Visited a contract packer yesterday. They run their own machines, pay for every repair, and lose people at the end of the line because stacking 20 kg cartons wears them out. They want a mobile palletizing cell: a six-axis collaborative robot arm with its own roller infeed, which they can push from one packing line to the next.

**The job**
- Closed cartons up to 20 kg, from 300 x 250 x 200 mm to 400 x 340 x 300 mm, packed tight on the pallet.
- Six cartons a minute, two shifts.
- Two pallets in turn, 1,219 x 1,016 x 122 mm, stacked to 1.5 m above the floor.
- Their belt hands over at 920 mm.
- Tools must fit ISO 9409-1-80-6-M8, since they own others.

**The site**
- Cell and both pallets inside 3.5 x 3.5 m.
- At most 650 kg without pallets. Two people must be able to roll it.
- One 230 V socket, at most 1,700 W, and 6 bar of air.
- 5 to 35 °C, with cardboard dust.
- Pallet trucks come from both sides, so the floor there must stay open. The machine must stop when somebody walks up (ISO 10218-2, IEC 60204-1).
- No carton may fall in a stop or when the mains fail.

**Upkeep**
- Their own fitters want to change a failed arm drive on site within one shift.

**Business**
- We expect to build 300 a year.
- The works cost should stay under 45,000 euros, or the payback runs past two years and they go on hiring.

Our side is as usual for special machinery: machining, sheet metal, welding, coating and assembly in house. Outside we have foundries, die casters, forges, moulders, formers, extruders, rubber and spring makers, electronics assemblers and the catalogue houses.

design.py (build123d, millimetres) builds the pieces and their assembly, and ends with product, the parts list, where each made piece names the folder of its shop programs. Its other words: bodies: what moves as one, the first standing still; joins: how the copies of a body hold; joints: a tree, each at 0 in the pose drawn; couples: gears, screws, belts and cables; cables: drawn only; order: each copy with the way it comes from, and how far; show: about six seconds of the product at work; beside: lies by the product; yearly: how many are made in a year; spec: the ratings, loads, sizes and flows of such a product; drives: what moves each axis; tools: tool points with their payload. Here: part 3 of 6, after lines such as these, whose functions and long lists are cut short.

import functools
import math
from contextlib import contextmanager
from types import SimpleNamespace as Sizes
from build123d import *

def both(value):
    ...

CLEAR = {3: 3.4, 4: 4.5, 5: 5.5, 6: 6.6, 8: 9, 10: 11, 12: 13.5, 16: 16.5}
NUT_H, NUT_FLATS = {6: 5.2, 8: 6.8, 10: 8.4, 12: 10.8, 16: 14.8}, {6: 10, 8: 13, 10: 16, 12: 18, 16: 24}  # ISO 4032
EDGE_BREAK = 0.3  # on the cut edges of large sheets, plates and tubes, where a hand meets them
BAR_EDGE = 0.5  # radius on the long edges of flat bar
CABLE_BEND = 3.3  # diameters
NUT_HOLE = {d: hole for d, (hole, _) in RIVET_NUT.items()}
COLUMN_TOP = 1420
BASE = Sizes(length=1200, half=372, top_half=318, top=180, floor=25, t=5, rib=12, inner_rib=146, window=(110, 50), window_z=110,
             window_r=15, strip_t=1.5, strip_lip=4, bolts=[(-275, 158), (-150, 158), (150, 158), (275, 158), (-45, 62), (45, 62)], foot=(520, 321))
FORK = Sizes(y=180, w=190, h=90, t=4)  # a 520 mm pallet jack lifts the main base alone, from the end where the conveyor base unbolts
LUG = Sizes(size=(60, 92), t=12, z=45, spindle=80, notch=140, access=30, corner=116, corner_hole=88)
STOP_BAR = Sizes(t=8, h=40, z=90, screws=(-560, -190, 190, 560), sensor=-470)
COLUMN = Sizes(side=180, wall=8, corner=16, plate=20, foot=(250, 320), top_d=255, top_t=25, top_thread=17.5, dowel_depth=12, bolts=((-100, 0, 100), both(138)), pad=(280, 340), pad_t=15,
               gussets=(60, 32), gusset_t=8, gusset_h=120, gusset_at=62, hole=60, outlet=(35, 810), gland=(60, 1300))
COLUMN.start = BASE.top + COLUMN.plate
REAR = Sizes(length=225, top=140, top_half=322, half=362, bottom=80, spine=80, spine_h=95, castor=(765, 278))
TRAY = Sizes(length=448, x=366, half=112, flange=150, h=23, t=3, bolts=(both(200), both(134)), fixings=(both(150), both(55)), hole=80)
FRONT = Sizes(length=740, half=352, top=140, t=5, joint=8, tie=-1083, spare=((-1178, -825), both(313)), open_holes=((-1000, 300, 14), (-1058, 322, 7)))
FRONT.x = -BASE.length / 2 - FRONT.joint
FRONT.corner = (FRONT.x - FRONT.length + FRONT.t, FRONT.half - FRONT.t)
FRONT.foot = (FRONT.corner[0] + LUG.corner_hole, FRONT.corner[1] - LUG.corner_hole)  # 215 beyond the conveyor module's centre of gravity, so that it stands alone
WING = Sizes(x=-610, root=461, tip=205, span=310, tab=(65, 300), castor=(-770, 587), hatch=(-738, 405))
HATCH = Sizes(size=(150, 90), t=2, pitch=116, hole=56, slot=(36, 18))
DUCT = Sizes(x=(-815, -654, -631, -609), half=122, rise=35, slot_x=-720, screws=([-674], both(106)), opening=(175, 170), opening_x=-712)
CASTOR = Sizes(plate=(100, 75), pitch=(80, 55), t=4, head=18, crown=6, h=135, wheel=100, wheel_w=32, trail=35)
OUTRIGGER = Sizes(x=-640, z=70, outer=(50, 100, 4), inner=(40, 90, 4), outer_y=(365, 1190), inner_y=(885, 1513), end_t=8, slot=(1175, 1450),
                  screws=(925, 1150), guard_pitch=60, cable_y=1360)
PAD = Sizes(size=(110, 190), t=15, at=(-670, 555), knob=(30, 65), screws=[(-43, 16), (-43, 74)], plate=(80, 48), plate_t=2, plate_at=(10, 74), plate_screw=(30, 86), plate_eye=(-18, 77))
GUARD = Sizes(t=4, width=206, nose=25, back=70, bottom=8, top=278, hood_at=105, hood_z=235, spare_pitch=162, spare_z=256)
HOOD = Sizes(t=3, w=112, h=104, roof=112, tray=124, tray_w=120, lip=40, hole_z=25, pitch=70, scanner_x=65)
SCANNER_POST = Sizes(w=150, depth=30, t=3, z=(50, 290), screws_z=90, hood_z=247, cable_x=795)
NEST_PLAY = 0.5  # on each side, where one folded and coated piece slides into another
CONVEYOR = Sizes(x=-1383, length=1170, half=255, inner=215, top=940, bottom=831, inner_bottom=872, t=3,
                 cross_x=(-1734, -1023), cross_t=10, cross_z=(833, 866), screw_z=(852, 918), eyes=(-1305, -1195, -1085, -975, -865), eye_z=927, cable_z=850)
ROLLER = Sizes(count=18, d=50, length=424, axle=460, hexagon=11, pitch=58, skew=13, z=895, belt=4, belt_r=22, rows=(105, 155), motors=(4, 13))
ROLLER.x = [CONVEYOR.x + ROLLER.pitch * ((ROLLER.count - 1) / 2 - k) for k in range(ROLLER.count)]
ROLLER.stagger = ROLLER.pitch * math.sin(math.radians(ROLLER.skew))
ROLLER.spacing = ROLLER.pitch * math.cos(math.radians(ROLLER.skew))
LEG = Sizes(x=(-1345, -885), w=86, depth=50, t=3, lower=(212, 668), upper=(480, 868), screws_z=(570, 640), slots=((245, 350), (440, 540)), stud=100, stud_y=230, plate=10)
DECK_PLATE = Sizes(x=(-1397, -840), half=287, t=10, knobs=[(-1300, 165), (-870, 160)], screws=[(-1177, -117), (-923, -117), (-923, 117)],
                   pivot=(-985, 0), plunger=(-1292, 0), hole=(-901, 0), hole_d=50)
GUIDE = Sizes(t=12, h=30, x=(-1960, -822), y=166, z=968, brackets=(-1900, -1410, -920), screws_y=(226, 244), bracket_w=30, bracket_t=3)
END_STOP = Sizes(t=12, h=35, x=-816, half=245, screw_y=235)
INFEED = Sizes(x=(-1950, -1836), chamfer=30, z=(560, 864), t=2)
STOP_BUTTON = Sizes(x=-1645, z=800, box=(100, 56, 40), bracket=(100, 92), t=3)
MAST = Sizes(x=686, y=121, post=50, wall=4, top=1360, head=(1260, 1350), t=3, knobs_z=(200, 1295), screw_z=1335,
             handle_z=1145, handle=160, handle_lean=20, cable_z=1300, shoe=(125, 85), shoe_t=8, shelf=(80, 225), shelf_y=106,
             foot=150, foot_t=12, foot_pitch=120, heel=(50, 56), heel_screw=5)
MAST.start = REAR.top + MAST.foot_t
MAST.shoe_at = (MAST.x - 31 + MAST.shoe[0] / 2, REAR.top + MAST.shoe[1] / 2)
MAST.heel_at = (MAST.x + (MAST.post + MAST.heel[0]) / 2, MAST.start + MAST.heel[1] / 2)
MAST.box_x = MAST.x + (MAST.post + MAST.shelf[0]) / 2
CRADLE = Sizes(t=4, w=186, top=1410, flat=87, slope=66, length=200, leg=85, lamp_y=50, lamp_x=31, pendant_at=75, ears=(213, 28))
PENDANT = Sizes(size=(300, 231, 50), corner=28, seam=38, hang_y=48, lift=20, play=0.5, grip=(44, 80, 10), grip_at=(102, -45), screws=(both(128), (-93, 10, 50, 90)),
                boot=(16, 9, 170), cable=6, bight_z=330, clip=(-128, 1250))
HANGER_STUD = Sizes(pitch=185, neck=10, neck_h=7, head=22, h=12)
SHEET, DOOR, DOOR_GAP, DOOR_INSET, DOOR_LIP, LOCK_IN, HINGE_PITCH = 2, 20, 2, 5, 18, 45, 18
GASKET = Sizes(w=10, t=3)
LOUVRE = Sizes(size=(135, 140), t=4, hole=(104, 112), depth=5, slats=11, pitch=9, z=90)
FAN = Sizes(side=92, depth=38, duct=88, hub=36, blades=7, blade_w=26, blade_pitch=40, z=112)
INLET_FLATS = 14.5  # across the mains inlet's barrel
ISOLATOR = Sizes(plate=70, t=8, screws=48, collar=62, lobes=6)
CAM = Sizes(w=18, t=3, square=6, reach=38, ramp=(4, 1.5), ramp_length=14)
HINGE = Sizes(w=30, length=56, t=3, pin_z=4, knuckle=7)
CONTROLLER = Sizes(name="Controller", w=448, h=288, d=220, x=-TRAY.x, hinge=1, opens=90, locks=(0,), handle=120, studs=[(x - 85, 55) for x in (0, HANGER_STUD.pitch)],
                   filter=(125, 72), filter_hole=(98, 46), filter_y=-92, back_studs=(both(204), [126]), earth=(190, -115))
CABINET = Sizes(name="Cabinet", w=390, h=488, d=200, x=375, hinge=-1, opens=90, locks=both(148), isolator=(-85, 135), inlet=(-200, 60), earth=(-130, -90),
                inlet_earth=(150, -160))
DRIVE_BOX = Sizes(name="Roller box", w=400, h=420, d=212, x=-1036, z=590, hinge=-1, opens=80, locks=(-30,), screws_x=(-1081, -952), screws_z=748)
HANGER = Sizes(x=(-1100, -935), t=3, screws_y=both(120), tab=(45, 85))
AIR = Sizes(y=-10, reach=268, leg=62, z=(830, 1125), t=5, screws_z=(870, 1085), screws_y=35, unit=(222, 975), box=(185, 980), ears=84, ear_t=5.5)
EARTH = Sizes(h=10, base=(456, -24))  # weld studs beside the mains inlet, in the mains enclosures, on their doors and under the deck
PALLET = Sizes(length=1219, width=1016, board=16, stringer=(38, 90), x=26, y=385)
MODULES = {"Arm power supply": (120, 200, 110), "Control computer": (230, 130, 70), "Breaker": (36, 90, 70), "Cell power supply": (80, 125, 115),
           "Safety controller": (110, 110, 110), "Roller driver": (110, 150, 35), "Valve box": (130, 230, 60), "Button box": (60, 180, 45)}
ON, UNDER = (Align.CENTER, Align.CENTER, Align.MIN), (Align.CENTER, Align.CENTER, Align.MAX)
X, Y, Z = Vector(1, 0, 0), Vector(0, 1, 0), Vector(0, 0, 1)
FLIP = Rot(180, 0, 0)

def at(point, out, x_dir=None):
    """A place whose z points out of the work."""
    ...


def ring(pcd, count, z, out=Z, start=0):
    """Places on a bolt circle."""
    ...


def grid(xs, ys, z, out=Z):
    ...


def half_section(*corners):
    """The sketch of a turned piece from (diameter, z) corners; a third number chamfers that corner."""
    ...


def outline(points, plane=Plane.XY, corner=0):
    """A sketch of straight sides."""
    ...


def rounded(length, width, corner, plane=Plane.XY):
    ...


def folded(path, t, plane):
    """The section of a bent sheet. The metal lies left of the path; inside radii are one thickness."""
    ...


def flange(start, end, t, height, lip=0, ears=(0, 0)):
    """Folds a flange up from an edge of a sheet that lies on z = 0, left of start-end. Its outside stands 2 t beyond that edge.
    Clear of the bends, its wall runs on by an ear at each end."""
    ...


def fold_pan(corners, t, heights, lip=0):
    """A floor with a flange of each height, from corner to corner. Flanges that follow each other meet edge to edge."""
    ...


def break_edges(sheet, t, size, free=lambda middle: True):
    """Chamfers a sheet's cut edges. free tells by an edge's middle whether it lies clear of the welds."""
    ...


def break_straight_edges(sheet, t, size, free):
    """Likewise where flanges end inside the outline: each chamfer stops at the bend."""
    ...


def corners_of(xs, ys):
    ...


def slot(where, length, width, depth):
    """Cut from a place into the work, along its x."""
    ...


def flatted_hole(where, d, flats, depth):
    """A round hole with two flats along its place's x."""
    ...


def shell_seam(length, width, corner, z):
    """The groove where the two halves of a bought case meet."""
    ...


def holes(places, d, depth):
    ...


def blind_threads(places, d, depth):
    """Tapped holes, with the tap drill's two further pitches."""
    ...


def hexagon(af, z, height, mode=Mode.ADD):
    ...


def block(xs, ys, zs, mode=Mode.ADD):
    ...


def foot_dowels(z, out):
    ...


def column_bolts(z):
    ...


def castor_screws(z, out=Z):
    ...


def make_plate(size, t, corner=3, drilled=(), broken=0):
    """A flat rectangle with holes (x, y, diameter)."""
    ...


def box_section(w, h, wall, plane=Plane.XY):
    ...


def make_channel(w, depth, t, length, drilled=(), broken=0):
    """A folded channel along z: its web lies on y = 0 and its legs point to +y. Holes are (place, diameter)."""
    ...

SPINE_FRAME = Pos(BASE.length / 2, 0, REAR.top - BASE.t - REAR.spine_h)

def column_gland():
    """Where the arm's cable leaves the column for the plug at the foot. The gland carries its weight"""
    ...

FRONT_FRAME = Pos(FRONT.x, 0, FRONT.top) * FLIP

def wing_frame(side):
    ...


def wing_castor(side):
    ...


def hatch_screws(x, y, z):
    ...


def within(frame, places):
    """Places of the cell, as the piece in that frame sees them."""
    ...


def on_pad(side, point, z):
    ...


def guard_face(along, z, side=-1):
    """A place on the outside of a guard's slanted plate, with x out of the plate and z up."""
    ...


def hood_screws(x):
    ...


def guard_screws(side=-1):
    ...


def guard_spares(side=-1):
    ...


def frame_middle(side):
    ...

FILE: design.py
def make_side_frame(side, broken=EDGE_BREAK):
    c = CONVEYOR
    path = [(side * c.half, c.bottom), (side * c.half, c.top), (side * c.inner, c.top)][::side]
    along = lambda xs: [x - c.x for x in xs]
    with BuildPart() as frame:
        extrude(folded([(y, z - c.top) for y, z in path], c.t, Plane.YZ), c.length / 2, both=True)
        for z in c.screw_z:
            holes(grid(along(c.cross_x), [side * c.half], z - c.top, side * Y), CLEAR[6], c.t)
        holes(within(Pos(c.x, 0, c.top), infeed_screws(c.half, [side])), CLEAR[4], c.t)
        holes(grid(along([END_STOP.x]), [side * END_STOP.screw_y], 0), NUT_HOLE[5], c.t)
        if side > 0:
            holes(grid(along(GUIDE.brackets), GUIDE.screws_y, 0), NUT_HOLE[4], c.t)
        break_edges(frame, c.t, broken)
    return frame.part


def make_roller_rail(broken=EDGE_BREAK):
    """The inner wall of a side frame; it lies on the far side, and turned round on the near side."""
    c = CONVEYOR
    skew = (c.inner + c.t / 2) * math.tan(math.radians(ROLLER.skew))
    with BuildPart() as rail:
        block(both(c.length / 2), (c.inner, c.inner + c.t), (c.inner_bottom - c.top, -c.t))
        with Locations(*[(x - c.x - skew, c.inner, ROLLER.z + 0.15 - c.top) for x in ROLLER.x]):  # for 11 mm hexagon axles
            Box(14, 4 * c.t, ROLLER.hexagon + 0.3, mode=Mode.SUBTRACT)
        holes(grid([x - c.x for x in c.eyes], [c.inner], c.eye_z - c.top, -Y), 6, c.t)
        break_edges(rail, c.t, broken, lambda middle: middle.Z < c.inner_bottom - c.top + c.t)
    return rail.part


def make_frame_block():
    c = CONVEYOR
    height = c.top - c.t - c.bottom
    return make_plate((c.half - c.inner - 2 * c.t, height), c.cross_t, 3.5, [(0, z - c.bottom - height / 2, 6) for z in c.screw_z])


def make_cross_member():
    c = CONVEYOR
    half, ear, low, high = c.half - c.t, c.inner + 15, c.cross_z[0], c.screw_z[1] + 12
    side = [(half, 0), (half, high - low), (ear, high - low), (ear, c.cross_z[1] - low)]
    with BuildPart() as member:
        extrude(outline(side + [(-x, y) for x, y in side[::-1]], corner=3), c.cross_t / 2, both=True)
        blind_threads([at((way * half, z - low, 0), way * X) for way in (-1, 1) for z in c.screw_z], 6, 11)
        blind_threads([at((x, 0, 0), -Y) for x in HANGER.screws_y], 6, 11)
        extrude(Pos(0, c.cable_z - low) * rounded(90, 12, 5), c.cross_t, both=True, mode=Mode.SUBTRACT)  # cable slot
    return member.part


def make_end_plate(broken=EDGE_BREAK):
    """Closes a conveyor end; its flange fills the wedge beside the last skewed roller."""
    c = CONVEYOR
    height, fold, half = c.top - c.bottom, ROLLER.z + ROLLER.d / 2 - 4 - 2 * c.t - c.bottom, c.inner - 4
    middle, run = c.x + c.length / 2 + c.t - ROLLER.x[0] - ROLLER.d / 2 - 3, half * math.tan(math.radians(ROLLER.skew))
    side = [(c.half, 0), (c.half, height), (c.inner, height), (c.inner, fold - c.t), (half, fold - c.t), (half, fold)]
    with BuildPart() as plate:
        extrude(outline(side + [(-x, y) for x, y in side[::-1]]), c.t)
        flange((half, fold), (-half, fold), c.t, middle + run)
        extrude(outline([(-half, middle + run), (half, middle - run), (half, middle + run)], Plane.XZ), -height, mode=Mode.SUBTRACT)
        holes(grid(both(frame_middle(1)), [z - c.bottom for z in c.screw_z], c.t), CLEAR[6], c.t)
        break_straight_edges(plate, c.t, broken, lambda middle: middle.Z > 2 * c.t or abs(middle.Y - fold) > 2 * c.t)
    return plate.part


def make_roller():
    with BuildPart() as shell:
        revolve(half_section((13, -ROLLER.length / 2), (ROLLER.d, -ROLLER.length / 2, 2), (ROLLER.d, ROLLER.length / 2, 2), (13, ROLLER.length / 2)), Axis.Z)
        floor = 2 * ROLLER.belt_r - ROLLER.belt
        for z in [row + shift for row in ROLLER.rows for shift in (0, -ROLLER.stagger)]:
            revolve(half_section((floor, z - 1.5), (ROLLER.d, z - 4.5), (ROLLER.d, z + 4.5), (floor, z + 1.5)), Axis.Z, mode=Mode.SUBTRACT)
    return shell.part


def make_roller_axle():
    half = ROLLER.length / 2
    with BuildPart() as axle:
        hexagon(ROLLER.hexagon, -ROLLER.axle / 2, ROLLER.axle)
        revolve(half_section((0, -half - 6), (18, -half - 6), (18, -half - 0.2), (12.9, -half - 0.2), (12.9, half + 0.2), (18, half + 0.2), (18, half + 6), (0, half + 6)), Axis.Z)
    return axle.part


def make_roller_belt():
    with BuildPart() as belt:
        for x, way in ((0, -1), (ROLLER.spacing, 1)):
            with BuildSketch(Plane.YZ.offset(x)):
                with Locations((-way * ROLLER.belt_r, 0)):
                    Circle(ROLLER.belt / 2)
            revolve(axis=Axis((x, 0, 0), Z), revolution_arc=180)
        with BuildSketch(Plane.YZ):
            with Locations(*[(y, 0) for y in both(ROLLER.belt_r)]):
                Circle(ROLLER.belt / 2)
        extrude(amount=ROLLER.spacing)
    return belt.part


def leg_holes(w, y, start, d):
    return [(at((side * w / 2, y, z - start), side * X), d) for side in (-1, 1) for z in LEG.screws_z]


def make_upper_leg(broken=EDGE_BREAK):
    w = LEG.w - 2 * (LEG.t + NEST_PLAY)
    return make_channel(w, LEG.depth - LEG.t, LEG.t, LEG.upper[1] - LEG.upper[0], leg_holes(w, CONVEYOR.half - LEG.stud_y - LEG.t, LEG.upper[0], CLEAR[8]), broken)


def make_lower_leg(broken=EDGE_BREAK):
    y, (start, end) = CONVEYOR.half - LEG.stud_y, LEG.lower
    with BuildPart() as leg:
        add(make_channel(LEG.w, LEG.depth, LEG.t, end - start, leg_holes(LEG.w, y, start, CLEAR[8])))
        for low, high in LEG.slots:  # for lower conveyor heights
            slot(at((LEG.w / 2, y, (low + high) / 2 - start), X, Z), high - low, CLEAR[8], LEG.w)
        break_edges(leg, LEG.t, broken)
    return leg.part


def make_leg_plate():
    return make_plate((LEG.w - 2 * LEG.t - NEST_PLAY, 2 * (CONVEYOR.half - LEG.stud_y - LEG.t)), LEG.plate, 4, [(0, 0, 17.5)])


def make_leg_brace(broken=EDGE_BREAK):
    pitch = LEG.screws_z[1] - LEG.screws_z[0]
    return make_plate((2 * LEG.stud_y + 30, pitch + 30), LEG.t, 5, [(x, y, CLEAR[8]) for x in both(LEG.stud_y) for y in both(pitch / 2)], broken)


def make_side_guide():
    with BuildPart() as bar:
        Box(GUIDE.x[1] - GUIDE.x[0], GUIDE.t, GUIDE.h)
        fillet(bar.edges().filter_by(Axis.X), BAR_EDGE)
        chamfer(bar.edges().filter_by(Plane.YZ), EDGE_BREAK)
        holes(grid([x - sum(GUIDE.x) / 2 for x in GUIDE.brackets], [GUIDE.t / 2], 0, Y), 6, GUIDE.t)
    return bar.part


def make_guide_bracket():
    """Holds the side guide from behind"""
    back, rise, t = GUIDE.y + GUIDE.t, GUIDE.z - CONVEYOR.top, GUIDE.bracket_t
    with BuildPart() as bracket:
        extrude(folded([(0, rise + GUIDE.h / 2), (0, 0), (CONVEYOR.half - t - back, 0)], t, Plane.YZ), GUIDE.bracket_w / 2, both=True)
        holes([at((0, t, rise), Y)], CLEAR[6], t)
        holes(grid([0], [y - back for y in GUIDE.screws_y], t), CLEAR[4], t)
    return bracket.part


def make_end_stop():
    with BuildPart() as bar:
        Box(END_STOP.t, 2 * END_STOP.half, END_STOP.h)
        fillet(bar.edges().filter_by(Axis.Y), BAR_EDGE)
        holes(grid([0], both(END_STOP.screw_y), END_STOP.h / 2), CLEAR[5], END_STOP.h)
    return bar.part


def make_infeed_guard(broken=EDGE_BREAK):
    half, length = CONVEYOR.half - CONVEYOR.t, INFEED.x[1] - INFEED.x[0]
    side = [(length, half), (INFEED.chamfer, half), (0, half - INFEED.chamfer)]
    with BuildPart() as guard:
        extrude(folded(side + [(x, -y) for x, y in side[::-1]], INFEED.t, Plane.XY), INFEED.z[1] - INFEED.z[0])
        holes(within(Pos(INFEED.x[0], 0, INFEED.z[0]), infeed_screws(half)), NUT_HOLE[4], INFEED.t)
        break_edges(guard, INFEED.t, broken)
    return guard.part


def infeed_screws(y, sides=(-1, 1)):
    return [at((INFEED.x[1] - back, side * y, CONVEYOR.screw_z[0]), side * Y) for side in sides for back in (15, 60)]


def make_stop_bracket():
    return make_plate(STOP_BUTTON.bracket, STOP_BUTTON.t, 4, [(x, -18, d) for x, d in ((-35, CLEAR[4]), (0, 9), (35, CLEAR[4]))])


def make_stop_box():
    w, h, depth = STOP_BUTTON.box
    with BuildPart() as box:
        extrude(rounded(w, h, 8), depth)
        revolve(half_section((48, depth), (h - 2, depth), (h - 2, depth + 24), (48, depth + 24)), Axis.Z, 180)  # shroud
        holes(grid(both(35), [0], 0, -Z), 4, 9)
        holes([Pos(0, 0, depth)], 22, 10)
    return box.part


def make_stop_button():
    with BuildPart() as button:
        revolve(half_section((0, -6), (21.9, -6), (21.9, 12), (40, 14), (40, 22), (26, 27), (0, 28)), Axis.Z)
    return button.part


def make_box_hanger(broken=EDGE_BREAK):
    half, low = DRIVE_BOX.w / 2 + NEST_PLAY + HANGER.t, DRIVE_BOX.screws_z - 18 - CONVEYOR.cross_z[0]
    with BuildPart() as hanger:
        extrude(folded([(half, low), (half, 0), (-half, 0), (-half, low)], HANGER.t, Plane.YZ), HANGER.x[1] - HANGER.x[0])
        block((HANGER.tab[0], HANGER.x[1] - HANGER.x[0] - HANGER.tab[0]), both(half), (low, low + HANGER.tab[1]), Mode.SUBTRACT)
        holes(grid([CONVEYOR.cross_x[1] - HANGER.x[0]], HANGER.screws_y, 0), CLEAR[6], HANGER.t)
        holes(within(Pos(HANGER.x[0], 0, CONVEYOR.cross_z[0]), hanger_screws(half)), CLEAR[6], HANGER.t)
        break_edges(hanger, HANGER.t, broken)
    return hanger.part


def hanger_screws(y):
    return [at((x, side * y, DRIVE_BOX.screws_z), side * Y) for side in (-1, 1) for x in DRIVE_BOX.screws_x]


# ================================================================ enclosures: z runs from the back to the door, y up
def enclosure_frame(box):
    if box is DRIVE_BOX:
        return at((box.x + box.d / 2, 0, box.z), -X, -Y)
    return at((box.x, box.d / 2, BASE.top + TRAY.h + box.h / 2), -Y, X)


def body_depth(box):
    return box.d - DOOR - DOOR_GAP


def door_frame(box):
    return Pos(0, 0, box.d) * FLIP


def hinge_places(box):
    return [at((box.hinge * box.w / 2, y, body_depth(box) + DOOR_GAP / 2), box.hinge * X, Z) for y in both(box.h / 2 - 55)]


def door_earth(box):
    """Inside the door's rim, on the hinges' side"""
    return at((box.hinge * (box.w / 2 - DOOR_INSET - SHEET), box.earth[1], box.d - DOOR / 2 - 1), -box.hinge * X)


def lock_places(box):
    return [at((-box.hinge * (box.w / 2 - LOCK_IN), y, box.d), Z, -box.hinge * X) for y in box.locks]


def floor_places(box, pattern, lift=0):
    """Places in the floor of an enclosure that stands on a tray."""
    return within(enclosure_frame(box), [Pos(math.copysign(TRAY.x, box.x), 0) * p for p in grid(*pattern, BASE.top + TRAY.h + SHEET + lift)])


def module_screws(name, z):
    w, h, _ = MODULES[name]
    return grid(both(w / 2 - 12) if name == "Valve box" else [0], both(h / 2 - 15), z, -Z)


def contents(box):
    """What hangs on an enclosure's back wall"""
    return {"Controller": [("Arm power supply", 100, 20), ("Control computer", -85, 55)],
            "Cabinet": [("Breaker", -130, 20), ("Cell power supply", 0, 140), ("Safety controller", 115, 140)],
            "Roller box": [("Roller driver", -90, 60), ("Roller driver", 90, 60)]}[box.name]


def filter_place():
    return at((-CONTROLLER.w / 2, CONTROLLER.filter_y, 92), -X, Z)


def fan_place():
    """In the wall toward the column. It draws the air from the grille and the louvre across the computer and the supply"""
    return at((CONTROLLER.w / 2, louvre_place(CONTROLLER).position.Y, FAN.z), X, -Z)


def inlet_place():
    return at((CABINET.w / 2, *CABINET.inlet), X)


def isolator_screws(z):
    return grid(both(ISOLATOR.screws / 2), both(ISOLATOR.screws / 2), z, -Z)


def louvre_place(box):
    """High in the wall on the lock's side."""
    return at((-box.hinge * box.w / 2, (box.h - LOUVRE.size[1]) / 2 - 2 * SHEET, LOUVRE.z), -box.hinge * X, box.hinge * Z)


def pan_corners(box, inset=0):
    return corners_of(*[both(size / 2 - inset - 2 * SHEET) for size in (box.w, box.h)])

def make_enclosure(box):
    """Its corners are welded shut and ground."""
    with BuildPart() as body:
        fold_pan(pan_corners(box), SHEET, [body_depth(box) - SHEET] * 4)
        holes([p * Pos(-HINGE_PITCH / 2, 0) for p in hinge_places(box)], NUT_HOLE[4], SHEET)
        for name, x, y in contents(box):
            holes([Pos(x, y) * p for p in module_screws(name, 0)], CLEAR[4], SHEET)
        if box is DRIVE_BOX:
            holes(within(enclosure_frame(box), hanger_screws(box.w / 2)), CLEAR[6], SHEET)
            holes(grid([0], both(box.h / 2 - 45), SHEET), 40, SHEET)
        else:
            holes(floor_places(box, TRAY.fixings), CLEAR[6], SHEET)
            holes(floor_places(box, ([0], [0])), TRAY.hole, SHEET)
            extrude(louvre_place(box) * rounded(*LOUVRE.hole, 3), -SHEET, mode=Mode.SUBTRACT)
        if box is CABINET:
            flatted_hole(inlet_place(), CLEAR[16], INLET_FLATS + 0.4, SHEET)
        if box is CONTROLLER:
            holes([at((x, box.h / 2, box.d / 2 - 15), Y) for x in both(box.handle / 2)], CLEAR[6], SHEET)
            holes(grid(*box.back_studs, SHEET), NUT_HOLE[4], SHEET)
            extrude(fan_place() * rounded(*LOUVRE.hole, 3), -SHEET, mode=Mode.SUBTRACT)
            extrude(filter_place() * rounded(*CONTROLLER.filter_hole, 1), -SHEET, mode=Mode.SUBTRACT)
            holes([filter_place() * p for p in filter_screws(0)], NUT_HOLE[4], SHEET)
    return body.part


def make_lip(box, broken=EDGE_BREAK):
    """Carries the gasket all round. The brake can't fold four return lips, so it is welded onto the walls' edges"""
    with BuildPart() as lip:
        with BuildSketch():
            RectangleRounded(box.w, box.h, SHEET)
            RectangleRounded(box.w - 2 * DOOR_LIP, box.h - 2 * DOOR_LIP, SHEET, mode=Mode.SUBTRACT)
        extrude(amount=SHEET)
        break_edges(lip, SHEET, broken)
    return lip.part


def make_gasket(box):
    """Lies on the lip; the door's rim presses it by a third"""
    w, h = box.w - 4 * SHEET, box.h - 4 * SHEET
    with BuildPart() as gasket:
        with BuildSketch():
            Rectangle(w, h)
            Rectangle(w - 2 * GASKET.w, h - 2 * GASKET.w, mode=Mode.SUBTRACT)
        extrude(amount=GASKET.t)
    return gasket.part


def make_door(box):
    fittings = lock_places(box) + [Pos(*box.isolator, box.d) for _ in range(box is CABINET)]
    with BuildPart() as door:
        fold_pan(pan_corners(box, DOOR_INSET), SHEET, [DOOR] * 4)
        holes(within(door_frame(box), [p * Pos(HINGE_PITCH / 2, 0, -DOOR_INSET) for p in hinge_places(box)]), NUT_HOLE[4], SHEET)
        holes(within(door_frame(box), fittings), CLEAR[16], SHEET)
        if box is CABINET:
            holes(within(door_frame(box), [Pos(*box.isolator) * p for p in isolator_screws(box.d - SHEET)]), CLEAR[4], SHEET)
        if box is CONTROLLER:
            holes(within(door_frame(box), [Pos(*p, box.d) for p in box.studs]), NUT_HOLE[4], SHEET)
    return door.part


def hinge_leaf(side, knuckles, pad=0):
    block((side * HINGE.knuckle / 2 + side * 0.5, side * HINGE.w / 2), both(HINGE.length / 2), (-pad, HINGE.t))
    for start, end in knuckles:
        block((0, side * HINGE.w / 2), (start, end), (1, HINGE.t))
        with Locations(at((0, start, HINGE.pin_z), Y)):
            Cylinder(HINGE.knuckle / 2, end - start, align=ON)
    holes([Pos(side * HINGE_PITCH / 2, 0, HINGE.t)], CLEAR[4], HINGE.t + pad)


def make_hinge_body_leaf():
    with BuildPart() as leaf:
        hinge_leaf(-1, [(-HINGE.length / 2, -12), (12, HINGE.length / 2)])
        with Locations(at((0, 0, HINGE.pin_z), Y)):
            Cylinder(1.5, HINGE.length)
    return leaf.part


def make_hinge_door_leaf():
    with BuildPart() as leaf:
        hinge_leaf(1, [both(11.9)], DOOR_INSET)
        holes([at((0, 12, HINGE.pin_z), Y)], 3.1, 24)
    return leaf.part


def make_lock(square):
    length = DOOR + DOOR_GAP + SHEET - 0.1
    with BuildPart() as lock:
        if square:
            extrude(rounded(32, 36, 5), 5)
        else:
            Cone(17, 14, 5, align=ON)
        Cylinder(8, length, align=UNDER)
        holes([Pos(0, 0, 5)], 10.1, length + 5)
        holes([Pos(0, 0, 5)], 18, 3)
    return lock.part


def make_lock_spindle():
    length = DOOR + DOOR_GAP + SHEET
    with BuildPart() as spindle:
        revolve(half_section((0, -length), (10, -length), (10, 2), (15, 2), (15, 5), (0, 5)), Axis.Z)
        block(both(CAM.square / 2), both(CAM.square / 2), (-length, 0.3 - length - CAM.t))
        block(both(8), both(1), (3, 5), Mode.SUBTRACT)
        holes([at((0, 0, -length - CAM.t), -Z)], 4, 10)
    return spindle.part


def make_lock_cam():
    """The ramp on either edge draws the door onto its gasket"""
    (run, rise), half = CAM.ramp, CAM.w / 2
    with BuildPart() as cam:
        extrude(Pos((CAM.reach - half) / 2, 0) * rounded(CAM.reach + half, CAM.w, 4), CAM.t)
        Box(CAM.square + 0.2, CAM.square + 0.2, 2 * CAM.t, mode=Mode.SUBTRACT)
        for side in (-1, 1):
            ramp = outline([(side * (half - run), 0), (side * half, 0), (side * half, rise)], Plane.YZ.offset(CAM.reach))
            extrude(ramp, -CAM.ramp_length, mode=Mode.SUBTRACT)
    return cam.part


def filter_screws(z):
    return grid((0, *both(CONTROLLER.filter[0] / 2 - 6)), both(CONTROLLER.filter[1] / 2 - 6), z)


def make_filter_grille():
    with BuildPart() as grille:
        with BuildSketch():
            RectangleRounded(*CONTROLLER.filter, 4)
            with GridLocations(1, 7, 1, 7):
                Rectangle(CONTROLLER.filter_hole[0], 3, mode=Mode.SUBTRACT)
        extrude(amount=4)
        holes(filter_screws(4), CLEAR[4], 4)
    return grille.part


def make_louvre():
    """Its slats shed drips. Its filter mat is left out, and its ribs are drawn pressed flat"""
    w, h = LOUVRE.hole
    with BuildPart() as louvre:
        extrude(rounded(*LOUVRE.size, 4), LOUVRE.t)
        extrude(rounded(w + 0.08, h + 0.08, 3), -LOUVRE.depth)
        for k in range(LOUVRE.slats):
            y = LOUVRE.pitch * (k - LOUVRE.slats / 2)
            extrude(outline([(y, LOUVRE.t), (y + 6, LOUVRE.t), (y + 11, -LOUVRE.depth), (y + 7, -LOUVRE.depth)], Plane.YZ), w / 2 - 3, both=True, mode=Mode.SUBTRACT)
    return louvre.part


def make_filter_fan():
    """A louvre with a fan behind it. The impeller is drawn fixed, with flat blades"""
    back = Pos(0, 0, -LOUVRE.depth)
    with BuildPart() as fan:
        add(make_louvre())
        extrude(back * rounded(FAN.side, FAN.side, 6), -FAN.depth)
        holes([back], FAN.duct, FAN.depth)
        with Locations(back):
            Cylinder(FAN.hub / 2, FAN.depth - 3, align=UNDER)
        with Locations(*[back * p * Rot(FAN.blade_pitch, 0, 0) for p in ring(0, FAN.blades, -FAN.depth / 2)]):
            block((FAN.hub / 3, FAN.duct / 2 - 3), both(FAN.blade_w / 2), both(0.8))
    return fan.part


def make_handle(span, height, lean=0):
    bow = Plane(Pos(0, 0, 7) * Rot(90 - lean, 0, 0))
    with BuildPart() as handle:
        with BuildLine(bow):
            FilletPolyline((-span / 2, -15), (-span / 2, height - 7), (span / 2, height - 7), (span / 2, -15), radius=18)
        with BuildSketch(Plane(bow.from_local_coords((-span / 2, -15)), z_dir=bow.y_dir)):
            Circle(8)
        sweep()
        split(bisect_by=Plane.XY)
        holes(grid(both(span / 2), [0], 0, -Z), 6, 14)
    return handle.part


def make_hanger_stud():
    s = HANGER_STUD
    with BuildPart() as stud:
        revolve(half_section((0, -8), (4, -8), (4, 0), (s.neck, 0), (s.neck, s.neck_h), (s.head, s.neck_h), (s.head, s.h, 1), (0, s.h)), Axis.Z)
    return stud.part


def make_earth_stud():
    with BuildPart() as stud:
        revolve(half_section((0, 0), (14, 0), (14, 2), (4, 2), (4, EARTH.h), (0, EARTH.h)), Axis.Z)
        hexagon(7, 2, 6.4)
    return stud.part


def make_module(name):
    with BuildPart() as module:
        extrude(rounded(*MODULES[name][:2], 4), MODULES[name][2])
        chamfer(module.edges().group_by(Axis.Z)[-1], 2)
        holes(module_screws(name, 0), 4, 9)
        if name == "Button box":  # its lid, and the wells of the lid's screws
            w, h, depth = MODULES[name]
            shell_seam(w, h, 4, depth / 2)
            holes(grid(both(w / 2 - 8), both(h / 2 - 8), depth), 7, 3)
    return module.part


def make_isolator():
    """Four screws from inside the door hold it against turning (IEC 60204-1)"""
    with BuildPart() as isolator:
        extrude(rounded(ISOLATOR.plate, ISOLATOR.plate, 5), ISOLATOR.t)
        Cylinder(8, 45, align=UNDER)
        holes([Pos(0, 0, ISOLATOR.t)], 10, ISOLATOR.t)
        holes(isolator_screws(0), 4, ISOLATOR.t - 1)
    return isolator.part


def make_isolator_knob():
    """A grip in a scalloped collar, which has holes for padlocks."""
    d = ISOLATOR.collar
    with BuildPart() as knob:
        revolve(half_section((0, -7.5), (9.9, -7.5), (9.9, 0), (d, 0), (d, 22, 2), (d - 16, 22, 1), (d - 16, 8), (0, 8)), Axis.Z)
        holes(ring(d + 17, ISOLATOR.lobes, 22, Z, 180 / ISOLATOR.lobes), 24, 22)
        holes(ring(d, ISOLATOR.lobes, 14, X), 8, 10)
        extrude(rounded(d - 4, 14, 5, Plane.XY.offset(4)), 32)
    return knob.part


def make_turn_knob():
    with BuildPart() as knob:
        revolve(half_section((0, -7.5), (9.9, -7.5), (9.9, 0), (52, 0), (50, 22, 2), (0, 22)), Axis.Z)
        extrude(rounded(58, 14, 5, Plane.XY.offset(4)), 40)
    return knob.part


def make_mains_inlet():
    with BuildPart() as inlet:
        revolve(half_section((0, -14), (16, -14), (16, 0), (22, 0), (22, 22, 1), (18, 22), (18, 8), (0, 8)), Axis.Z)
        hexagon(24, 0, 5)
        for side in (-1, 1):  # flats keep it from turning in the wall
            block(both(8), (side * INLET_FLATS / 2, side * 8), (-14, 0), Mode.SUBTRACT)
        with Locations(*ring(9, 3, 8)):
            Cylinder(1.2, 10, align=ON)
    return inlet.part


# ================================================================ mast and air unit
def make_mast_post():
    outside = lambda zs, way=-1: [at((0, way * MAST.post / 2, z - MAST.start), way * Y) for z in zs]
    with BuildPart() as post:
        extrude(box_section(MAST.post, MAST.post, MAST.wall), MAST.top - MAST.start)
        holes(outside(MAST.knobs_z), NUT_HOLE[10], MAST.wall)
        holes(outside([MAST.screw_z]), NUT_HOLE[8], MAST.wall)
        for way, d in ((-1, CLEAR[6]), (1, 15)):  # the inner holes let the handle's screws through
            holes(outside([MAST.handle_z + z for z in both(MAST.handle / 2)], way), d, MAST.wall)
        holes(outside([MAST.cable_z], 1), 30, MAST.wall)
    return post.part


def make_mast_foot():
    """Bolted through the rear deck: 400 N on one handle pull a bolt with 3 kN, a sixth of its preload"""
    return make_plate((MAST.foot, MAST.post), MAST.foot_t, 4, [(0, 0, 35)] + [(x, 0, CLEAR[10]) for x in both(MAST.foot_pitch / 2)])


def make_mast_heel():
    """Stiffens the foot behind the post, and takes the shoe's screw"""
    return make_plate(MAST.heel, MAST.shoe_t, 4, [(MAST.heel_screw, 0, 8)])


def make_post_plug():
    inside = MAST.post - 2 * MAST.wall + 0.08  # its ribs, 1 mm over size, are drawn pressed flat
    with BuildPart() as plug:
        extrude(rounded(MAST.post, MAST.post, 2 * MAST.wall), 4)
        extrude(rounded(inside, inside, MAST.wall), -12)
    return plug.part


def make_mast_shoe():
    x, z = MAST.shoe_at
    return make_plate(MAST.shoe, MAST.shoe_t, 8, [(MAST.x - x, MAST.knobs_z[0] - z, CLEAR[10]), (MAST.heel_at[0] + MAST.heel_screw - x, MAST.heel_at[1] - z, CLEAR[8])])


def make_mast_head():
    w, y = 2 * (MAST.y + MAST.t) + MAST.post, MAST.post / 2 + MAST.t
    drilled = [(at((side * w / 2, y, z - MAST.head[0]), side * X), CLEAR[d]) for side in (-1, 1) for z, d in ((MAST.knobs_z[1], 10), (MAST.screw_z, 8))]
    return make_channel(w, MAST.post + 2 * MAST.t, MAST.t, MAST.head[1] - MAST.head[0], drilled)


def pendant_place():
    down = X.rotate(Axis.Y, CRADLE.slope)
    return at(X * CRADLE.flat + down * CRADLE.pendant_at, Z.rotate(Axis.Y, CRADLE.slope), Y)


def pendant_studs():
    return grid(both(HANGER_STUD.pitch / 2), [PENDANT.hang_y], 0)


def make_pendant_cradle(broken=EDGE_BREAK):
    end = X * CRADLE.flat + X.rotate(Axis.Y, CRADLE.slope) * CRADLE.length
    with BuildPart() as cradle:
        extrude(folded([(end.X, end.Z), (CRADLE.flat, 0), (0, 0), (0, -CRADLE.leg)], CRADLE.t, Plane.XZ), CRADLE.w / 2, both=True)
        holes(grid([CRADLE.lamp_x], both(CRADLE.lamp_y), 0), CLEAR[16], CRADLE.t)
        extrude(pendant_place() * Pos(0, PENDANT.hang_y) * rounded(*CRADLE.ears, 10), -CRADLE.t)
        holes([pendant_place() * p for p in pendant_studs()], 4, CRADLE.t)
        break_edges(cradle, CRADLE.t, broken)
    return cradle.part


def pendant_boot():
    """Where the cable leaves the pendant's lower edge."""
    return at((0, -PENDANT.size[1] / 2, PENDANT.size[2] / 2), -Y)


def make_pendant():
    """It hangs by two keyholes on the studs of the cradle, or on those of the controller's door."""
    p, s, (w, h, depth) = PENDANT, HANGER_STUD, PENDANT.size
    with BuildPart() as pendant:
        extrude(rounded(w, h, p.corner), depth)
        chamfer(pendant.edges().group_by(Axis.Z)[0], 16)
        fillet(pendant.edges().group_by(Axis.Z)[-1], 6)
        shell_seam(w, h, p.corner, p.seam)
        block(both(128), (-92, 68), (depth - 2, depth), Mode.SUBTRACT)  # 12 inch screen
        with Locations((105, 90, depth)):  # stop button
            Cylinder(15, 14, align=ON)
        with Locations(pendant_boot()):
            Cone(p.boot[0] / 2, p.boot[1] / 2, p.boot[2], align=ON)
        holes(grid(*p.screws, 0, -Z), 7, 5)
        for x in both(p.grip_at[0]):  # a hollow for each hand, with an enabling switch
            floor = Pos(x, p.grip_at[1], p.grip[2])
            extrude(floor * rounded(*p.grip[:2], 10), -p.grip[2], mode=Mode.SUBTRACT)
            extrude(floor * rounded(p.grip[0] / 2, p.grip[1] - 24, 5), -p.grip[2] / 2)
        for stud in pendant_studs():
            middle = stud * Pos(0, -(p.lift + p.play) / 2)
            slot(middle * at((0, 0, 0), -Z, Y), p.lift + s.neck + p.play, s.neck + p.play, s.neck_h)
            slot(middle * at((0, 0, s.neck_h - p.play), -Z, Y), p.lift + s.head + 2 * p.play, s.head + 2 * p.play, s.h - s.neck_h + 2 * p.play)
            holes([middle * Pos(0, -p.lift / 2) * FLIP], s.head + 2 * p.play, s.neck_h)
    return pendant.part


def make_lamp_base():
    with BuildPart() as base:
        revolve(half_section((0, -14), (16, -14), (16, 0), (26, 0), (26, 12), (60, 18), (60, 50), (0, 50)), Axis.Z)
    return base.part


def make_lamp_lens():
    with BuildPart() as lens:
        revolve(half_section((54, 0), (60, 0), (57, 72), (0, 72), (0, 66), (50, 66, 6)), Axis.Z)
        fillet(lens.edges().group_by(Axis.Z)[-1], 12)
    return lens.part


def make_button_shelf():
    return make_plate(MAST.shelf, MAST.t, 3, [(0, p.position.Y, CLEAR[4]) for p in module_screws("Button box", 0)])


AIR_FRAME = Pos(COLUMN.side / 2, AIR.y, AIR.z[0])
AIR_UNIT_FRAME = Pos(AIR.unit[0], AIR.y, AIR.unit[1])
VALVE_BOX_FRAME = at((AIR.box[0], AIR.y + AIR.t, AIR.box[1]), Y, -X)


def air_unit_screws(y):
    return [at((0, y, z), -Y) for z in both(AIR.ears / 2)]


def make_air_bracket(broken=EDGE_BREAK):
    with BuildPart() as bracket:
        extrude(folded([(0, AIR.leg - AIR.y), (0, 0), (AIR.reach - COLUMN.side / 2, 0)], AIR.t, Plane.XY), AIR.z[1] - AIR.z[0])
        chamfer(bracket.edges().filter_by(Axis.Y).group_by(Axis.X)[-1], 22)
        holes([at((AIR.t, AIR.screws_y - AIR.y, z - AIR.z[0]), X) for z in AIR.screws_z], CLEAR[6], AIR.t)
        holes(within(AIR_FRAME, [AIR_UNIT_FRAME * p for p in air_unit_screws(0)]), 4, AIR.t)
        holes(within(AIR_FRAME, [VALVE_BOX_FRAME * p for p in module_screws("Valve box", -AIR.t)]), CLEAR[4], AIR.t)
        break_edges(bracket, AIR.t, broken)
    return bracket.part


def make_air_unit():
    """Shut-off valve with its silencer, wall spacer, and filter regulator with bowl and gauge."""
    with BuildPart() as unit:
        block(both(8), (-AIR.ear_t, 0), both(AIR.ears / 2 + 8))
        block(both(12), (-58, 0), both(20))
        for x, section in ((-36, [(0, -85), (16, -85, 2), (16, -45), (34, -40), (34, 0), (0, 0)]),
                           (38, [(0, -145), (14, -145), (14, -135), (52, -135, 10), (52, 0), (52, 34), (40, 36), (38, 95, 3), (0, 95)])):
            revolve(Pos(x, -38) * half_section(*section), Axis((x, -38, 0), Z))
            extrude(Pos(x, -38, -24) * rounded(54, 54, 6), 48)
        block((22, 54), (-74, -60), both(16))
        with Locations(at((-60, -38, 0), -X)):
            Cylinder(9, 32, align=ON)
        holes([Pos(-36, -38, 24)], 10, 8)
        holes(air_unit_screws(-AIR.ear_t), CLEAR[4], AIR.ear_t)
    return unit.part


def make_pallet():
    """48 x 40 inch stringer pallet."""
    (thick, high), board, half = PALLET.stringer, PALLET.board, PALLET.length / 2
    stringers = 0, *both((PALLET.width - thick) / 2)
    with BuildPart() as pallet:
        for y in stringers:
            block(both(half), (y - thick / 2, y + thick / 2), (board, board + high))
        for x in both(335):
            extrude(Pos(x, 0, board) * rounded(230, 70, 20, Plane.XZ), PALLET.width, both=True, mode=Mode.SUBTRACT)
        ends = [(x, 140) for x in both(half - 70)]
        deck = ends + [(k * 168, 89) for k in range(-2, 3)]
        for boards, z in ((deck, board + high), (ends + [(k * 160, 89) for k in (-1, 0, 1)], 0)):
            for x, width in boards:
                block((x - width / 2, x + width / 2), both(PALLET.width / 2), (z, z + board))
        nails = [x + aside for x, width in deck for aside in ((-42, 0, 42) if width > 100 else both(18))]
        holes(grid(nails, stringers, 2 * board + high), 7, 1)  # the nails are drawn as the dents of their heads
    return pallet.part


# ================================================================ putting it together
PLACES, BODIES, JOINS, STEPS, CABLES = {}, {"frame": []}, [], [[]], []
JOINTS, COUPLES, DRIVES = [], [], []


def place(piece, where, body="frame", **joins):
    """One copy of a piece; joins are given as kind=copy or kind=[copies]."""
    PLACES.setdefault(piece, []).append(where)
    name = f"{piece}-{len(PLACES[piece])}"
    BODIES.setdefault(body, []).append(name)
    JOINS.extend([name, other, kind] for kind, others in joins.items() for other in ([others] if isinstance(others, str) else others))
    return name


def copies(piece, shape):
    return [where * shape for where in PLACES[piece]]


def way_of(where, direction=Z):
    return (where * Pos(direction)).position - where.position


def listed(vector):
    return [round(v, 6) for v in vector]


def step(names, way, travel, then=None):
    """What is shut in after its travel has a second move, on along the vector then."""
    way_in = {"path": [listed(Vector(way) * travel), listed(then)]} if then else {"from": listed(way), "travel": travel}
    STEPS[-1].append({"put": list(names), **(way_in if STEPS[-1] else {})})


def put(piece, where, way=None, travel=60, body="frame", **joins):
    """Places a copy and brings it in from way, or along its own z."""
    name = place(piece, where, body, **joins)
    step([name], way or way_of(where), travel)
    return name


def put_all(piece, frame, places, way=None, travel=60, body="frame", then=None, **joins):
    """Several copies; those that come from one side go in together."""
    names, sides = [], {}
    for where in places:
        names.append(place(piece, frame * where, body, **joins))
        sides.setdefault(tuple(listed(way or way_of(frame * where))), []).append(names[-1])
    for side, some in sides.items():
        step(some, side, travel, then)
    return names


def screws(kind, size, frame, places, body="frame", travel=None, then=None):
    return put_all(f"{kind} M{size[0]}x{size[1]}", frame, places, travel=travel or size[1] + 8, body=body, then=then)


def rivet_nuts(host, d, frame, places, grip=0, body="frame"):
    """Threads for thin steel, set from the screw's side, grip under the places of the screws' heads"""
    put_all(f"Rivet nut M{d}", frame, [p * Pos(0, 0, -grip) for p in places], travel=40, body=body, crimp=host)


@contextmanager
def screwed_to(host, kind, size, frame, places, grip, **way_in):
    """Sets rivet nuts in the host, and screws down on them what has been put there meanwhile."""
    rivet_nuts(host, size[0], frame, places, grip)
    yield
    screws(kind, size, frame, places, **way_in)


def spare_threads(host, size, frame, places):
    """Threads for the cell's other layouts, each closed by its screw."""
    rivet_nuts(host, size[0], frame, places)
    screws("Button screw", size, frame, places)


def grommets(host, hole, places, then=None):
    put_all(f"Grommet {hole}", Pos(), places, travel=26, then=then, press=host)


@contextmanager
def group(name, way, travel, then=None):
    """What is built aside, and then goes in as one."""
    STEPS.append([])
    yield
    steps = STEPS.pop()
    step(["@" + name], way, travel, then)
    STEPS[-1].insert(-1, {"group": name, "steps": steps})


def joint(name, where, on="frame", kind="hinge", **words):
    """A joint about or along where's z; the body that it moves has its name."""
    JOINTS.append({"name": name, "type": kind, "on": on, "moves": name, "at": listed(where.position), "axis": listed(way_of(where)), **words})


def via(body, frame, point, direction):
    return [body, listed((frame * Pos(*point)).position), listed(way_of(frame, Vector(direction).normalized()))]


def backward(points):
    return [[body, point, [-v for v in direction]] for body, point, direction in points[::-1]]


def cable(d, points, finish="black rubber"):
    CABLES.append({"d": d, "finish": finish, "through": points})


def runs(d, body, frame, *corners):
    """The points of a cable in straight runs, with a bend of over three diameters at each corner."""
    points = [Vector(c) for c in corners]
    ways = [(b - a).normalized() for a, b in zip(points, points[1:])]
    through = [(points[0], ways[0])]
    for corner, a, b in zip(points[1:], ways, ways[1:]):
        reach = CABLE_BEND * d * math.tan(math.radians(a.get_angle(b) / 2))
        through += [(corner - a * reach, a), (corner + b * reach, b)]
    return [via(body, frame, point, way) for point, way in [*through, (points[-1], ways[-1])]]


def route(d, *corners, finish="black rubber", first="frame"):
    """A cable in the frame. first is the body that it starts on, as far as its first bend."""
    cable(d, runs(d, first, CELL, *corners)[:3] + runs(d, "frame", CELL, *corners)[3:], finish)


CELL = Pos()


def mount_module(name, frame, wall):
    put(name, frame, travel=220)
    screws("Button screw", (4, 8 if wall <= 3 else 12), frame, module_screws(name, -wall))


def mount_castor(frame):
    wheel = frame * at((CASTOR.trail, 0, CASTOR.wheel / 2 - CASTOR.h), Y)
    plate = place("Castor plate", frame)
    name = f"castor {len(PLACES['Castor plate'])}"
    step([plate, place("Castor fork", frame, f"{name} swivel"), place("Castor wheel", wheel, name)], -Z, 150)
    joint(f"{name} swivel", frame * Pos(0, 0, -CASTOR.head))
    joint(name, wheel, f"{name} swivel")
    screws("Button screw", (8, 20), frame, castor_screws(BASE.t))
    for k, side in enumerate((-Y, Y)):
        put_all("Lock nut M8", frame, [p * FLIP for p in castor_screws(-CASTOR.t)[k::2]], travel=40, then=way_of(frame, side) * 25 - Z * 100)


def mount_feet(points):
    for x, y in points:
        with group(f"foot at {x}, {y}", -Z, 80):
            put("Levelling foot", Pos(x, y))
            put("Nut M12", Pos(x, y, LUG.z - NUT_H[12]))


def mount_hatch(host, x, y):
    with screwed_to(host, "Button screw", (6, 16), CELL, hatch_screws(x, y, FRONT.top + HATCH.t), HATCH.t):
        put("Access cover", Pos(x, y, FRONT.top))


def mount_scanner(name, host, frame, wall):
    put("Scanner hood", frame, way_of(frame, X))
    with group(name, way_of(frame, X), 140):
        tray = put("Scanner tray", frame)
        put_all("Clinch nut", frame, [p * FLIP for p in hood_screws(2 * HOOD.t)], travel=20, then=Z * 60, press=tray)
        put("Scanner", frame * Pos(HOOD.scanner_x, 0, HOOD.t))
        screws("Button screw", (4, 8), frame, grid([HOOD.scanner_x], both(HOOD.pitch / 2), 0, -Z))
    screws("Button screw", (6, 16), frame, hood_screws(-wall))
    grommets(host, 14, [frame * at((-wall, 0, HOOD.hole_z), -X)])


def build_main_base():
    end, feet = BASE.length / 2, [(x, y) for x in both(BASE.foot[0]) for y in both(BASE.foot[1])]
    with group("main base weldment", Z, 200):  # MIG fillets
        deck = put("Base deck", CELL)
        put("Earth stud", at((*EARTH.base, BASE.top - BASE.t), -Z), travel=200, weld=deck)
        pad = put("Column pad", Pos(0, 0, BASE.top - BASE.t - COLUMN.pad_t), -Z, 200, weld=deck)
        ribs = put_all("Base rib", CELL, [at((x - BASE.rib / 2, 0, 0), X, Y) for x in both(BASE.inner_rib)], -Z, 200, weld=[deck, pad])
        ends = put_all("Base rib", CELL, [at((x - BASE.rib / 2, 0, 0), X, Y) for x in both(end - BASE.rib / 2)], -Z, 200, weld=deck)
        forks = put_all("Fork channel", CELL, [at((-end, y, BASE.floor + FORK.h), X, -Y) for y in both(FORK.y)], -Z, 200, weld=ribs + ends)
        for k, x in enumerate(both((BASE.inner_rib + end - BASE.rib / 2) / 2)):
            put("Ballast plate", Pos(x, 0, BASE.floor), -Z, weld=[ribs[k], ends[k]])
        for x, y in feet:
            put("Foot lug", Pos(x, y, LUG.z), -Z, weld=[deck, forks[y > 0]])
        rear = put("Rear deck", Pos(end, 0), X, weld=ends[1])
        spine = put("Rear spine", SPINE_FRAME, -Z, 150, weld=[rear, ends[1]])
        cheek, (x, z) = MAST.y + MAST.post / 2, MAST.shoe_at
        put_all("Mast shoe", CELL, [at((x, y, z), -Y, X) for y in (-cheek, cheek + MAST.shoe_t)], Z, weld=rear)
    for x, rib in zip((*both(BASE.inner_rib - BASE.rib / 2), *both(end - BASE.rib)), ribs + ends):
        STEPS[-1].append({"put": [place("Edge strip", at((x, 0, BASE.window_z), X if x < 0 else -X, Y), glue=rib)], "in_place": "opened"})
    grommets(rear, 30, grid([MAST.x], both(MAST.y), REAR.top))
    grommets(rear, 14, [Pos(SCANNER_POST.cable_x, 0, REAR.top)])
    grommets(spine, 30, [at((MAST.x, side * REAR.spine, BASE.window_z - 10), side * Y) for side in (-1, 1)], -Z * 120)
    mount_feet(feet)
    for side in (-1, 1):
        mount_castor(Pos(REAR.castor[0], side * REAR.castor[1], REAR.top - BASE.t))
        bar = at((0, side * BASE.half, STOP_BAR.z), side * Y, X)
        put("Pallet sensor", bar * Pos(STOP_BAR.sensor, 0))
        with screwed_to(deck, "Sunk screw", (6, 20), bar, grid(STOP_BAR.screws, [0], STOP_BAR.t), STOP_BAR.t):
            put("Pallet stop", bar)


def build_column():
    with group("column weldment", Z, 60):  # MIG fillets
        foot = put("Column foot", Pos(0, 0, BASE.top))
        tube = put("Column", Pos(0, 0, COLUMN.start), weld=foot)
        for piece, ways in (("Long gusset", (Y, -Y)), ("Short gusset", (X, -X))):
            for way in ways:
                places = [at(way * COLUMN.side / 2 + way.cross(Z) * aside + Z * COLUMN.start, way.cross(Z), way) for aside in both(COLUMN.gusset_at)]
                put_all(piece, CELL, places, way, 100, weld=[foot, tube])
        top = put("Column top", Pos(0, 0, COLUMN_TOP), weld=tube)  # stainless to mild steel: 309L wire
    grommets(tube, 20, [at((COLUMN.side / 2, *COLUMN.outlet), X)])
    put("Cable gland", column_gland())
    put_all("Washer M12", CELL, column_bolts(COLUMN.start))
    screws("Bolt", (12, 45), CELL, column_bolts(COLUMN.start + 2.5))
    put_all("Dowel 8x20", CELL, foot_dowels(COLUMN_TOP - COLUMN.dowel_depth, Z), press=top)


def outrigger_tip(side):
    return Pos(OUTRIGGER.x - 1, side * (OUTRIGGER.inner_y[1] + OUTRIGGER.end_t + GUARD.t))


def side_hood_frame(side):
    return outrigger_tip(side) * guard_face(GUARD.hood_at, GUARD.hood_z, side)


def build_outrigger(side, hand):
    o, top = OUTRIGGER, FRONT.top + PAD.plate_t
    handed = lambda t: Pos(0, 0, t) * FLIP if side < 0 else Pos()  # a flat piece lies turned over on the near side
    with group(f"{hand} outrigger", -Z, 150):
        sleeve = put("Outrigger sleeve", at((o.x, side * o.outer_y[0], o.z), side * Y, X))
        put("Outrigger pad", on_pad(side, (0, 0), o.z + o.outer[1] / 2) * handed(PAD.t), Z, weld=sleeve)
    screws("Button screw", (8, 20), CELL, [on_pad(side, p, FRONT.top) for p in PAD.screws])
    put("Knob plate", on_pad(side, PAD.plate_at, FRONT.top) * handed(PAD.plate_t), Z)
    screws("Button screw", (6, 16), CELL, [on_pad(side, PAD.plate_screw, top)])
    put("Star knob", on_pad(side, PAD.knob, top))
    arm_screws = grid([o.x - o.outer[0] / 2], [side * y for y in o.screws], o.z, -X)
    with group(f"{hand} outrigger arm", side * Y, 350):
        root, end = [at((o.x - 1, side * y, o.z), side * Y, X) for y in o.inner_y]
        arm = put("Outrigger arm", root)
        put("Outrigger end", end, weld=arm)
        rivet_nuts(arm, 8, CELL, arm_screws, o.outer[2])
        grommets(arm, 14, [Pos(o.x - 1, side * o.cable_y, o.z + o.inner[1] / 2)])
    screws("Button screw", (8, 20), CELL, arm_screws)
    guard = put(f"{hand} guard", outrigger_tip(side), side * Y, 200)
    screws("Button screw", (8, 20), outrigger_tip(side), guard_screws(side))
    spare_threads(guard, (8, 20), outrigger_tip(side), guard_spares(side))
    mount_scanner(f"{hand} scanner", guard, side_hood_frame(side), GUARD.t)


def build_conveyor_base():
    feet = grid([FRONT.foot[0]], both(FRONT.foot[1]), 0)
    with group("conveyor base weldment", -X, 60):  # MIG fillets
        pan = put("Conveyor base", FRONT_FRAME)
        plate = put("Joining plate", at((FRONT.x, 0, 0), X, Y), weld=pan)
        put("Wing tie", at((FRONT.tie - FRONT.t / 2, 0, (FRONT.top - FRONT.t + BASE.floor) / 2), X, Y), -Z, 150, weld=pan)
        put("Near wing", wing_frame(-1), -Y, weld=[pan, plate])
        put("Far wing", wing_frame(1), Y, weld=[pan, plate])
        corners = [Pos(FRONT.corner[0], side * FRONT.corner[1], LUG.z) * Rot(0, 0, -45 - 45 * side) for side in (-1, 1)]
        put_all("Corner lug", CELL, [p * Pos(LUG.corner / 2, LUG.corner / 2) for p in corners], -Z, weld=pan)
    screws("Bolt", (12, 20), CELL, [at((FRONT.x, y, z), -X, Y) for y, z in BASE.bolts], travel=45, then=120 * Z)
    put_all("Levelling foot", CELL, feet, -Z, 80)
    put_all("Nut M12", Pos(0, 0, LUG.z + LUG.t), feet, travel=100)
    spare_threads(pan, (6, 16), CELL, grid(*FRONT.spare, FRONT.top))
    with screwed_to(pan, "Button screw", (6, 16), CELL, grid(*DUCT.screws, FRONT.top + HATCH.t), HATCH.t), group("duct cover", Z, 60):
        cover = put("Duct cover", Pos(FRONT.x, 0, FRONT.top))
        put_all("Duct cheek", CELL, [at((FRONT.x, y, FRONT.top), -Y, X) for y in both(DUCT.half - HATCH.t / 2)], -Z, weld=cover)
    for side, hand in ((-1, "Near"), (1, "Far")):
        mount_hatch(f"{hand} wing-1", WING.hatch[0], side * WING.hatch[1])
        grommets(pan, 20, [at((OUTRIGGER.x, side * FRONT.half, OUTRIGGER.z), side * Y)], -Z * 100)
        mount_castor(wing_castor(side))
        build_outrigger(side, hand)
    top = FRONT.top + DECK_PLATE.t
    for d, points in ((12, [DECK_PLATE.pivot]), (10, DECK_PLATE.knobs), (8, DECK_PLATE.screws)):
        rivet_nuts(pan, d, CELL, [Pos(*p, FRONT.top) for p in points])
    turntable = put("Conveyor plate", Pos(sum(DECK_PLATE.x) / 2, 0, FRONT.top))
    grommets(turntable, DECK_PLATE.hole_d, [Pos(*DECK_PLATE.hole, top)])
    put_all("Hole plug", Pos(0, 0, top), feet, press=turntable)
    screws("Bolt", (12, 30), CELL, [Pos(*DECK_PLATE.pivot, top)])
    screws("Button screw", (8, 25), CELL, [Pos(*p, top) for p in DECK_PLATE.screws])
    put("Index plunger", Pos(*DECK_PLATE.plunger, top))
    put_all("Long star knob", CELL, [Pos(*p, top) for p in DECK_PLATE.knobs])
    put_all("Leg stud", CELL, grid(LEG.x, both(LEG.stud_y), FRONT.top + LEG.stud + 1))
    for z in (top, LEG.lower[0] - NUT_H[16]):
        put_all("Nut M16", CELL, grid(LEG.x, both(LEG.stud_y), z), travel=100)


def roller_frame(k):
    """z runs along the roller toward its belts: the far side in the pick zone, the near side in the infeed zone."""
    side = 1 if k < ROLLER.count / 2 else -1
    return Pos(ROLLER.x[k], 0, ROLLER.z) * Rot(0, 0, ROLLER.skew) * at((0, 0, 0), side * Y, -side * X)


def stop_frame(side):
    return at((STOP_BUTTON.x, side * (CONVEYOR.half - CONVEYOR.t), STOP_BUTTON.z), side * Y, -side * X)

def weld_side_frame(side, way):
    c = CONVEYOR
    with group(f"side frame weldment {side}", way, 80):  # MIG stitches
        frame = put("Far frame" if side > 0 else "Near frame", Pos(c.x, 0, c.top))
        put("Roller rail", Pos(c.x, 0, c.top) * Rot(0, 0, 90 - 90 * side), -Z, weld=frame)
        blocks = [at((c.x + end * c.length / 2, frame_middle(side), (c.top - c.t + c.bottom) / 2), -end * X, -end * Y) for end in (-1, 1)]
        put_all("Frame block", CELL, blocks, -Z, 120, weld=frame)
        put_all("Upper leg", CELL, [Pos(x, side * (c.half - c.t), LEG.upper[0]) * Rot(0, 0, 90 + 90 * side) for x in LEG.x], -Z, weld=frame)
        put("Stop bracket", stop_frame(side) * Pos(0, 18, -STOP_BUTTON.t), -Z, weld=frame)


def fit_rollers(way):
    shells, zone = [], ROLLER.count // 2
    for k in range(ROLLER.count):
        kind, name, frame = "Motor roller" if k in ROLLER.motors else "Roller", f"roller {k + 1}", roller_frame(k)
        unit = place(f"{kind} axle", frame), place(kind, frame, name)
        step(unit, way, 60)
        shells.append(unit[1])
        joint(name, at(frame.position, -way))
        if k in ROLLER.motors:
            DRIVES.append({"joint": name, "by": list(unit), "rated": 1.4, "peak": 3.5, "speed": 1150})
    for k in range(ROLLER.count - 1):
        if k != zone - 1:
            belt = place("Roller belt", roller_frame(k if k < zone else k + 1) * Pos(0, 0, ROLLER.rows[k % 2]))
            STEPS[-1].append({"put": [belt], "in_place": "opened"})
            follower, driver = (k, k + 1) if k < ROLLER.motors[k >= zone] else (k + 1, k)
            COUPLES.append({"follows": f"roller {follower + 1}", "drive": f"roller {driver + 1}", "between": [shells[follower], shells[driver]], "belt": belt})
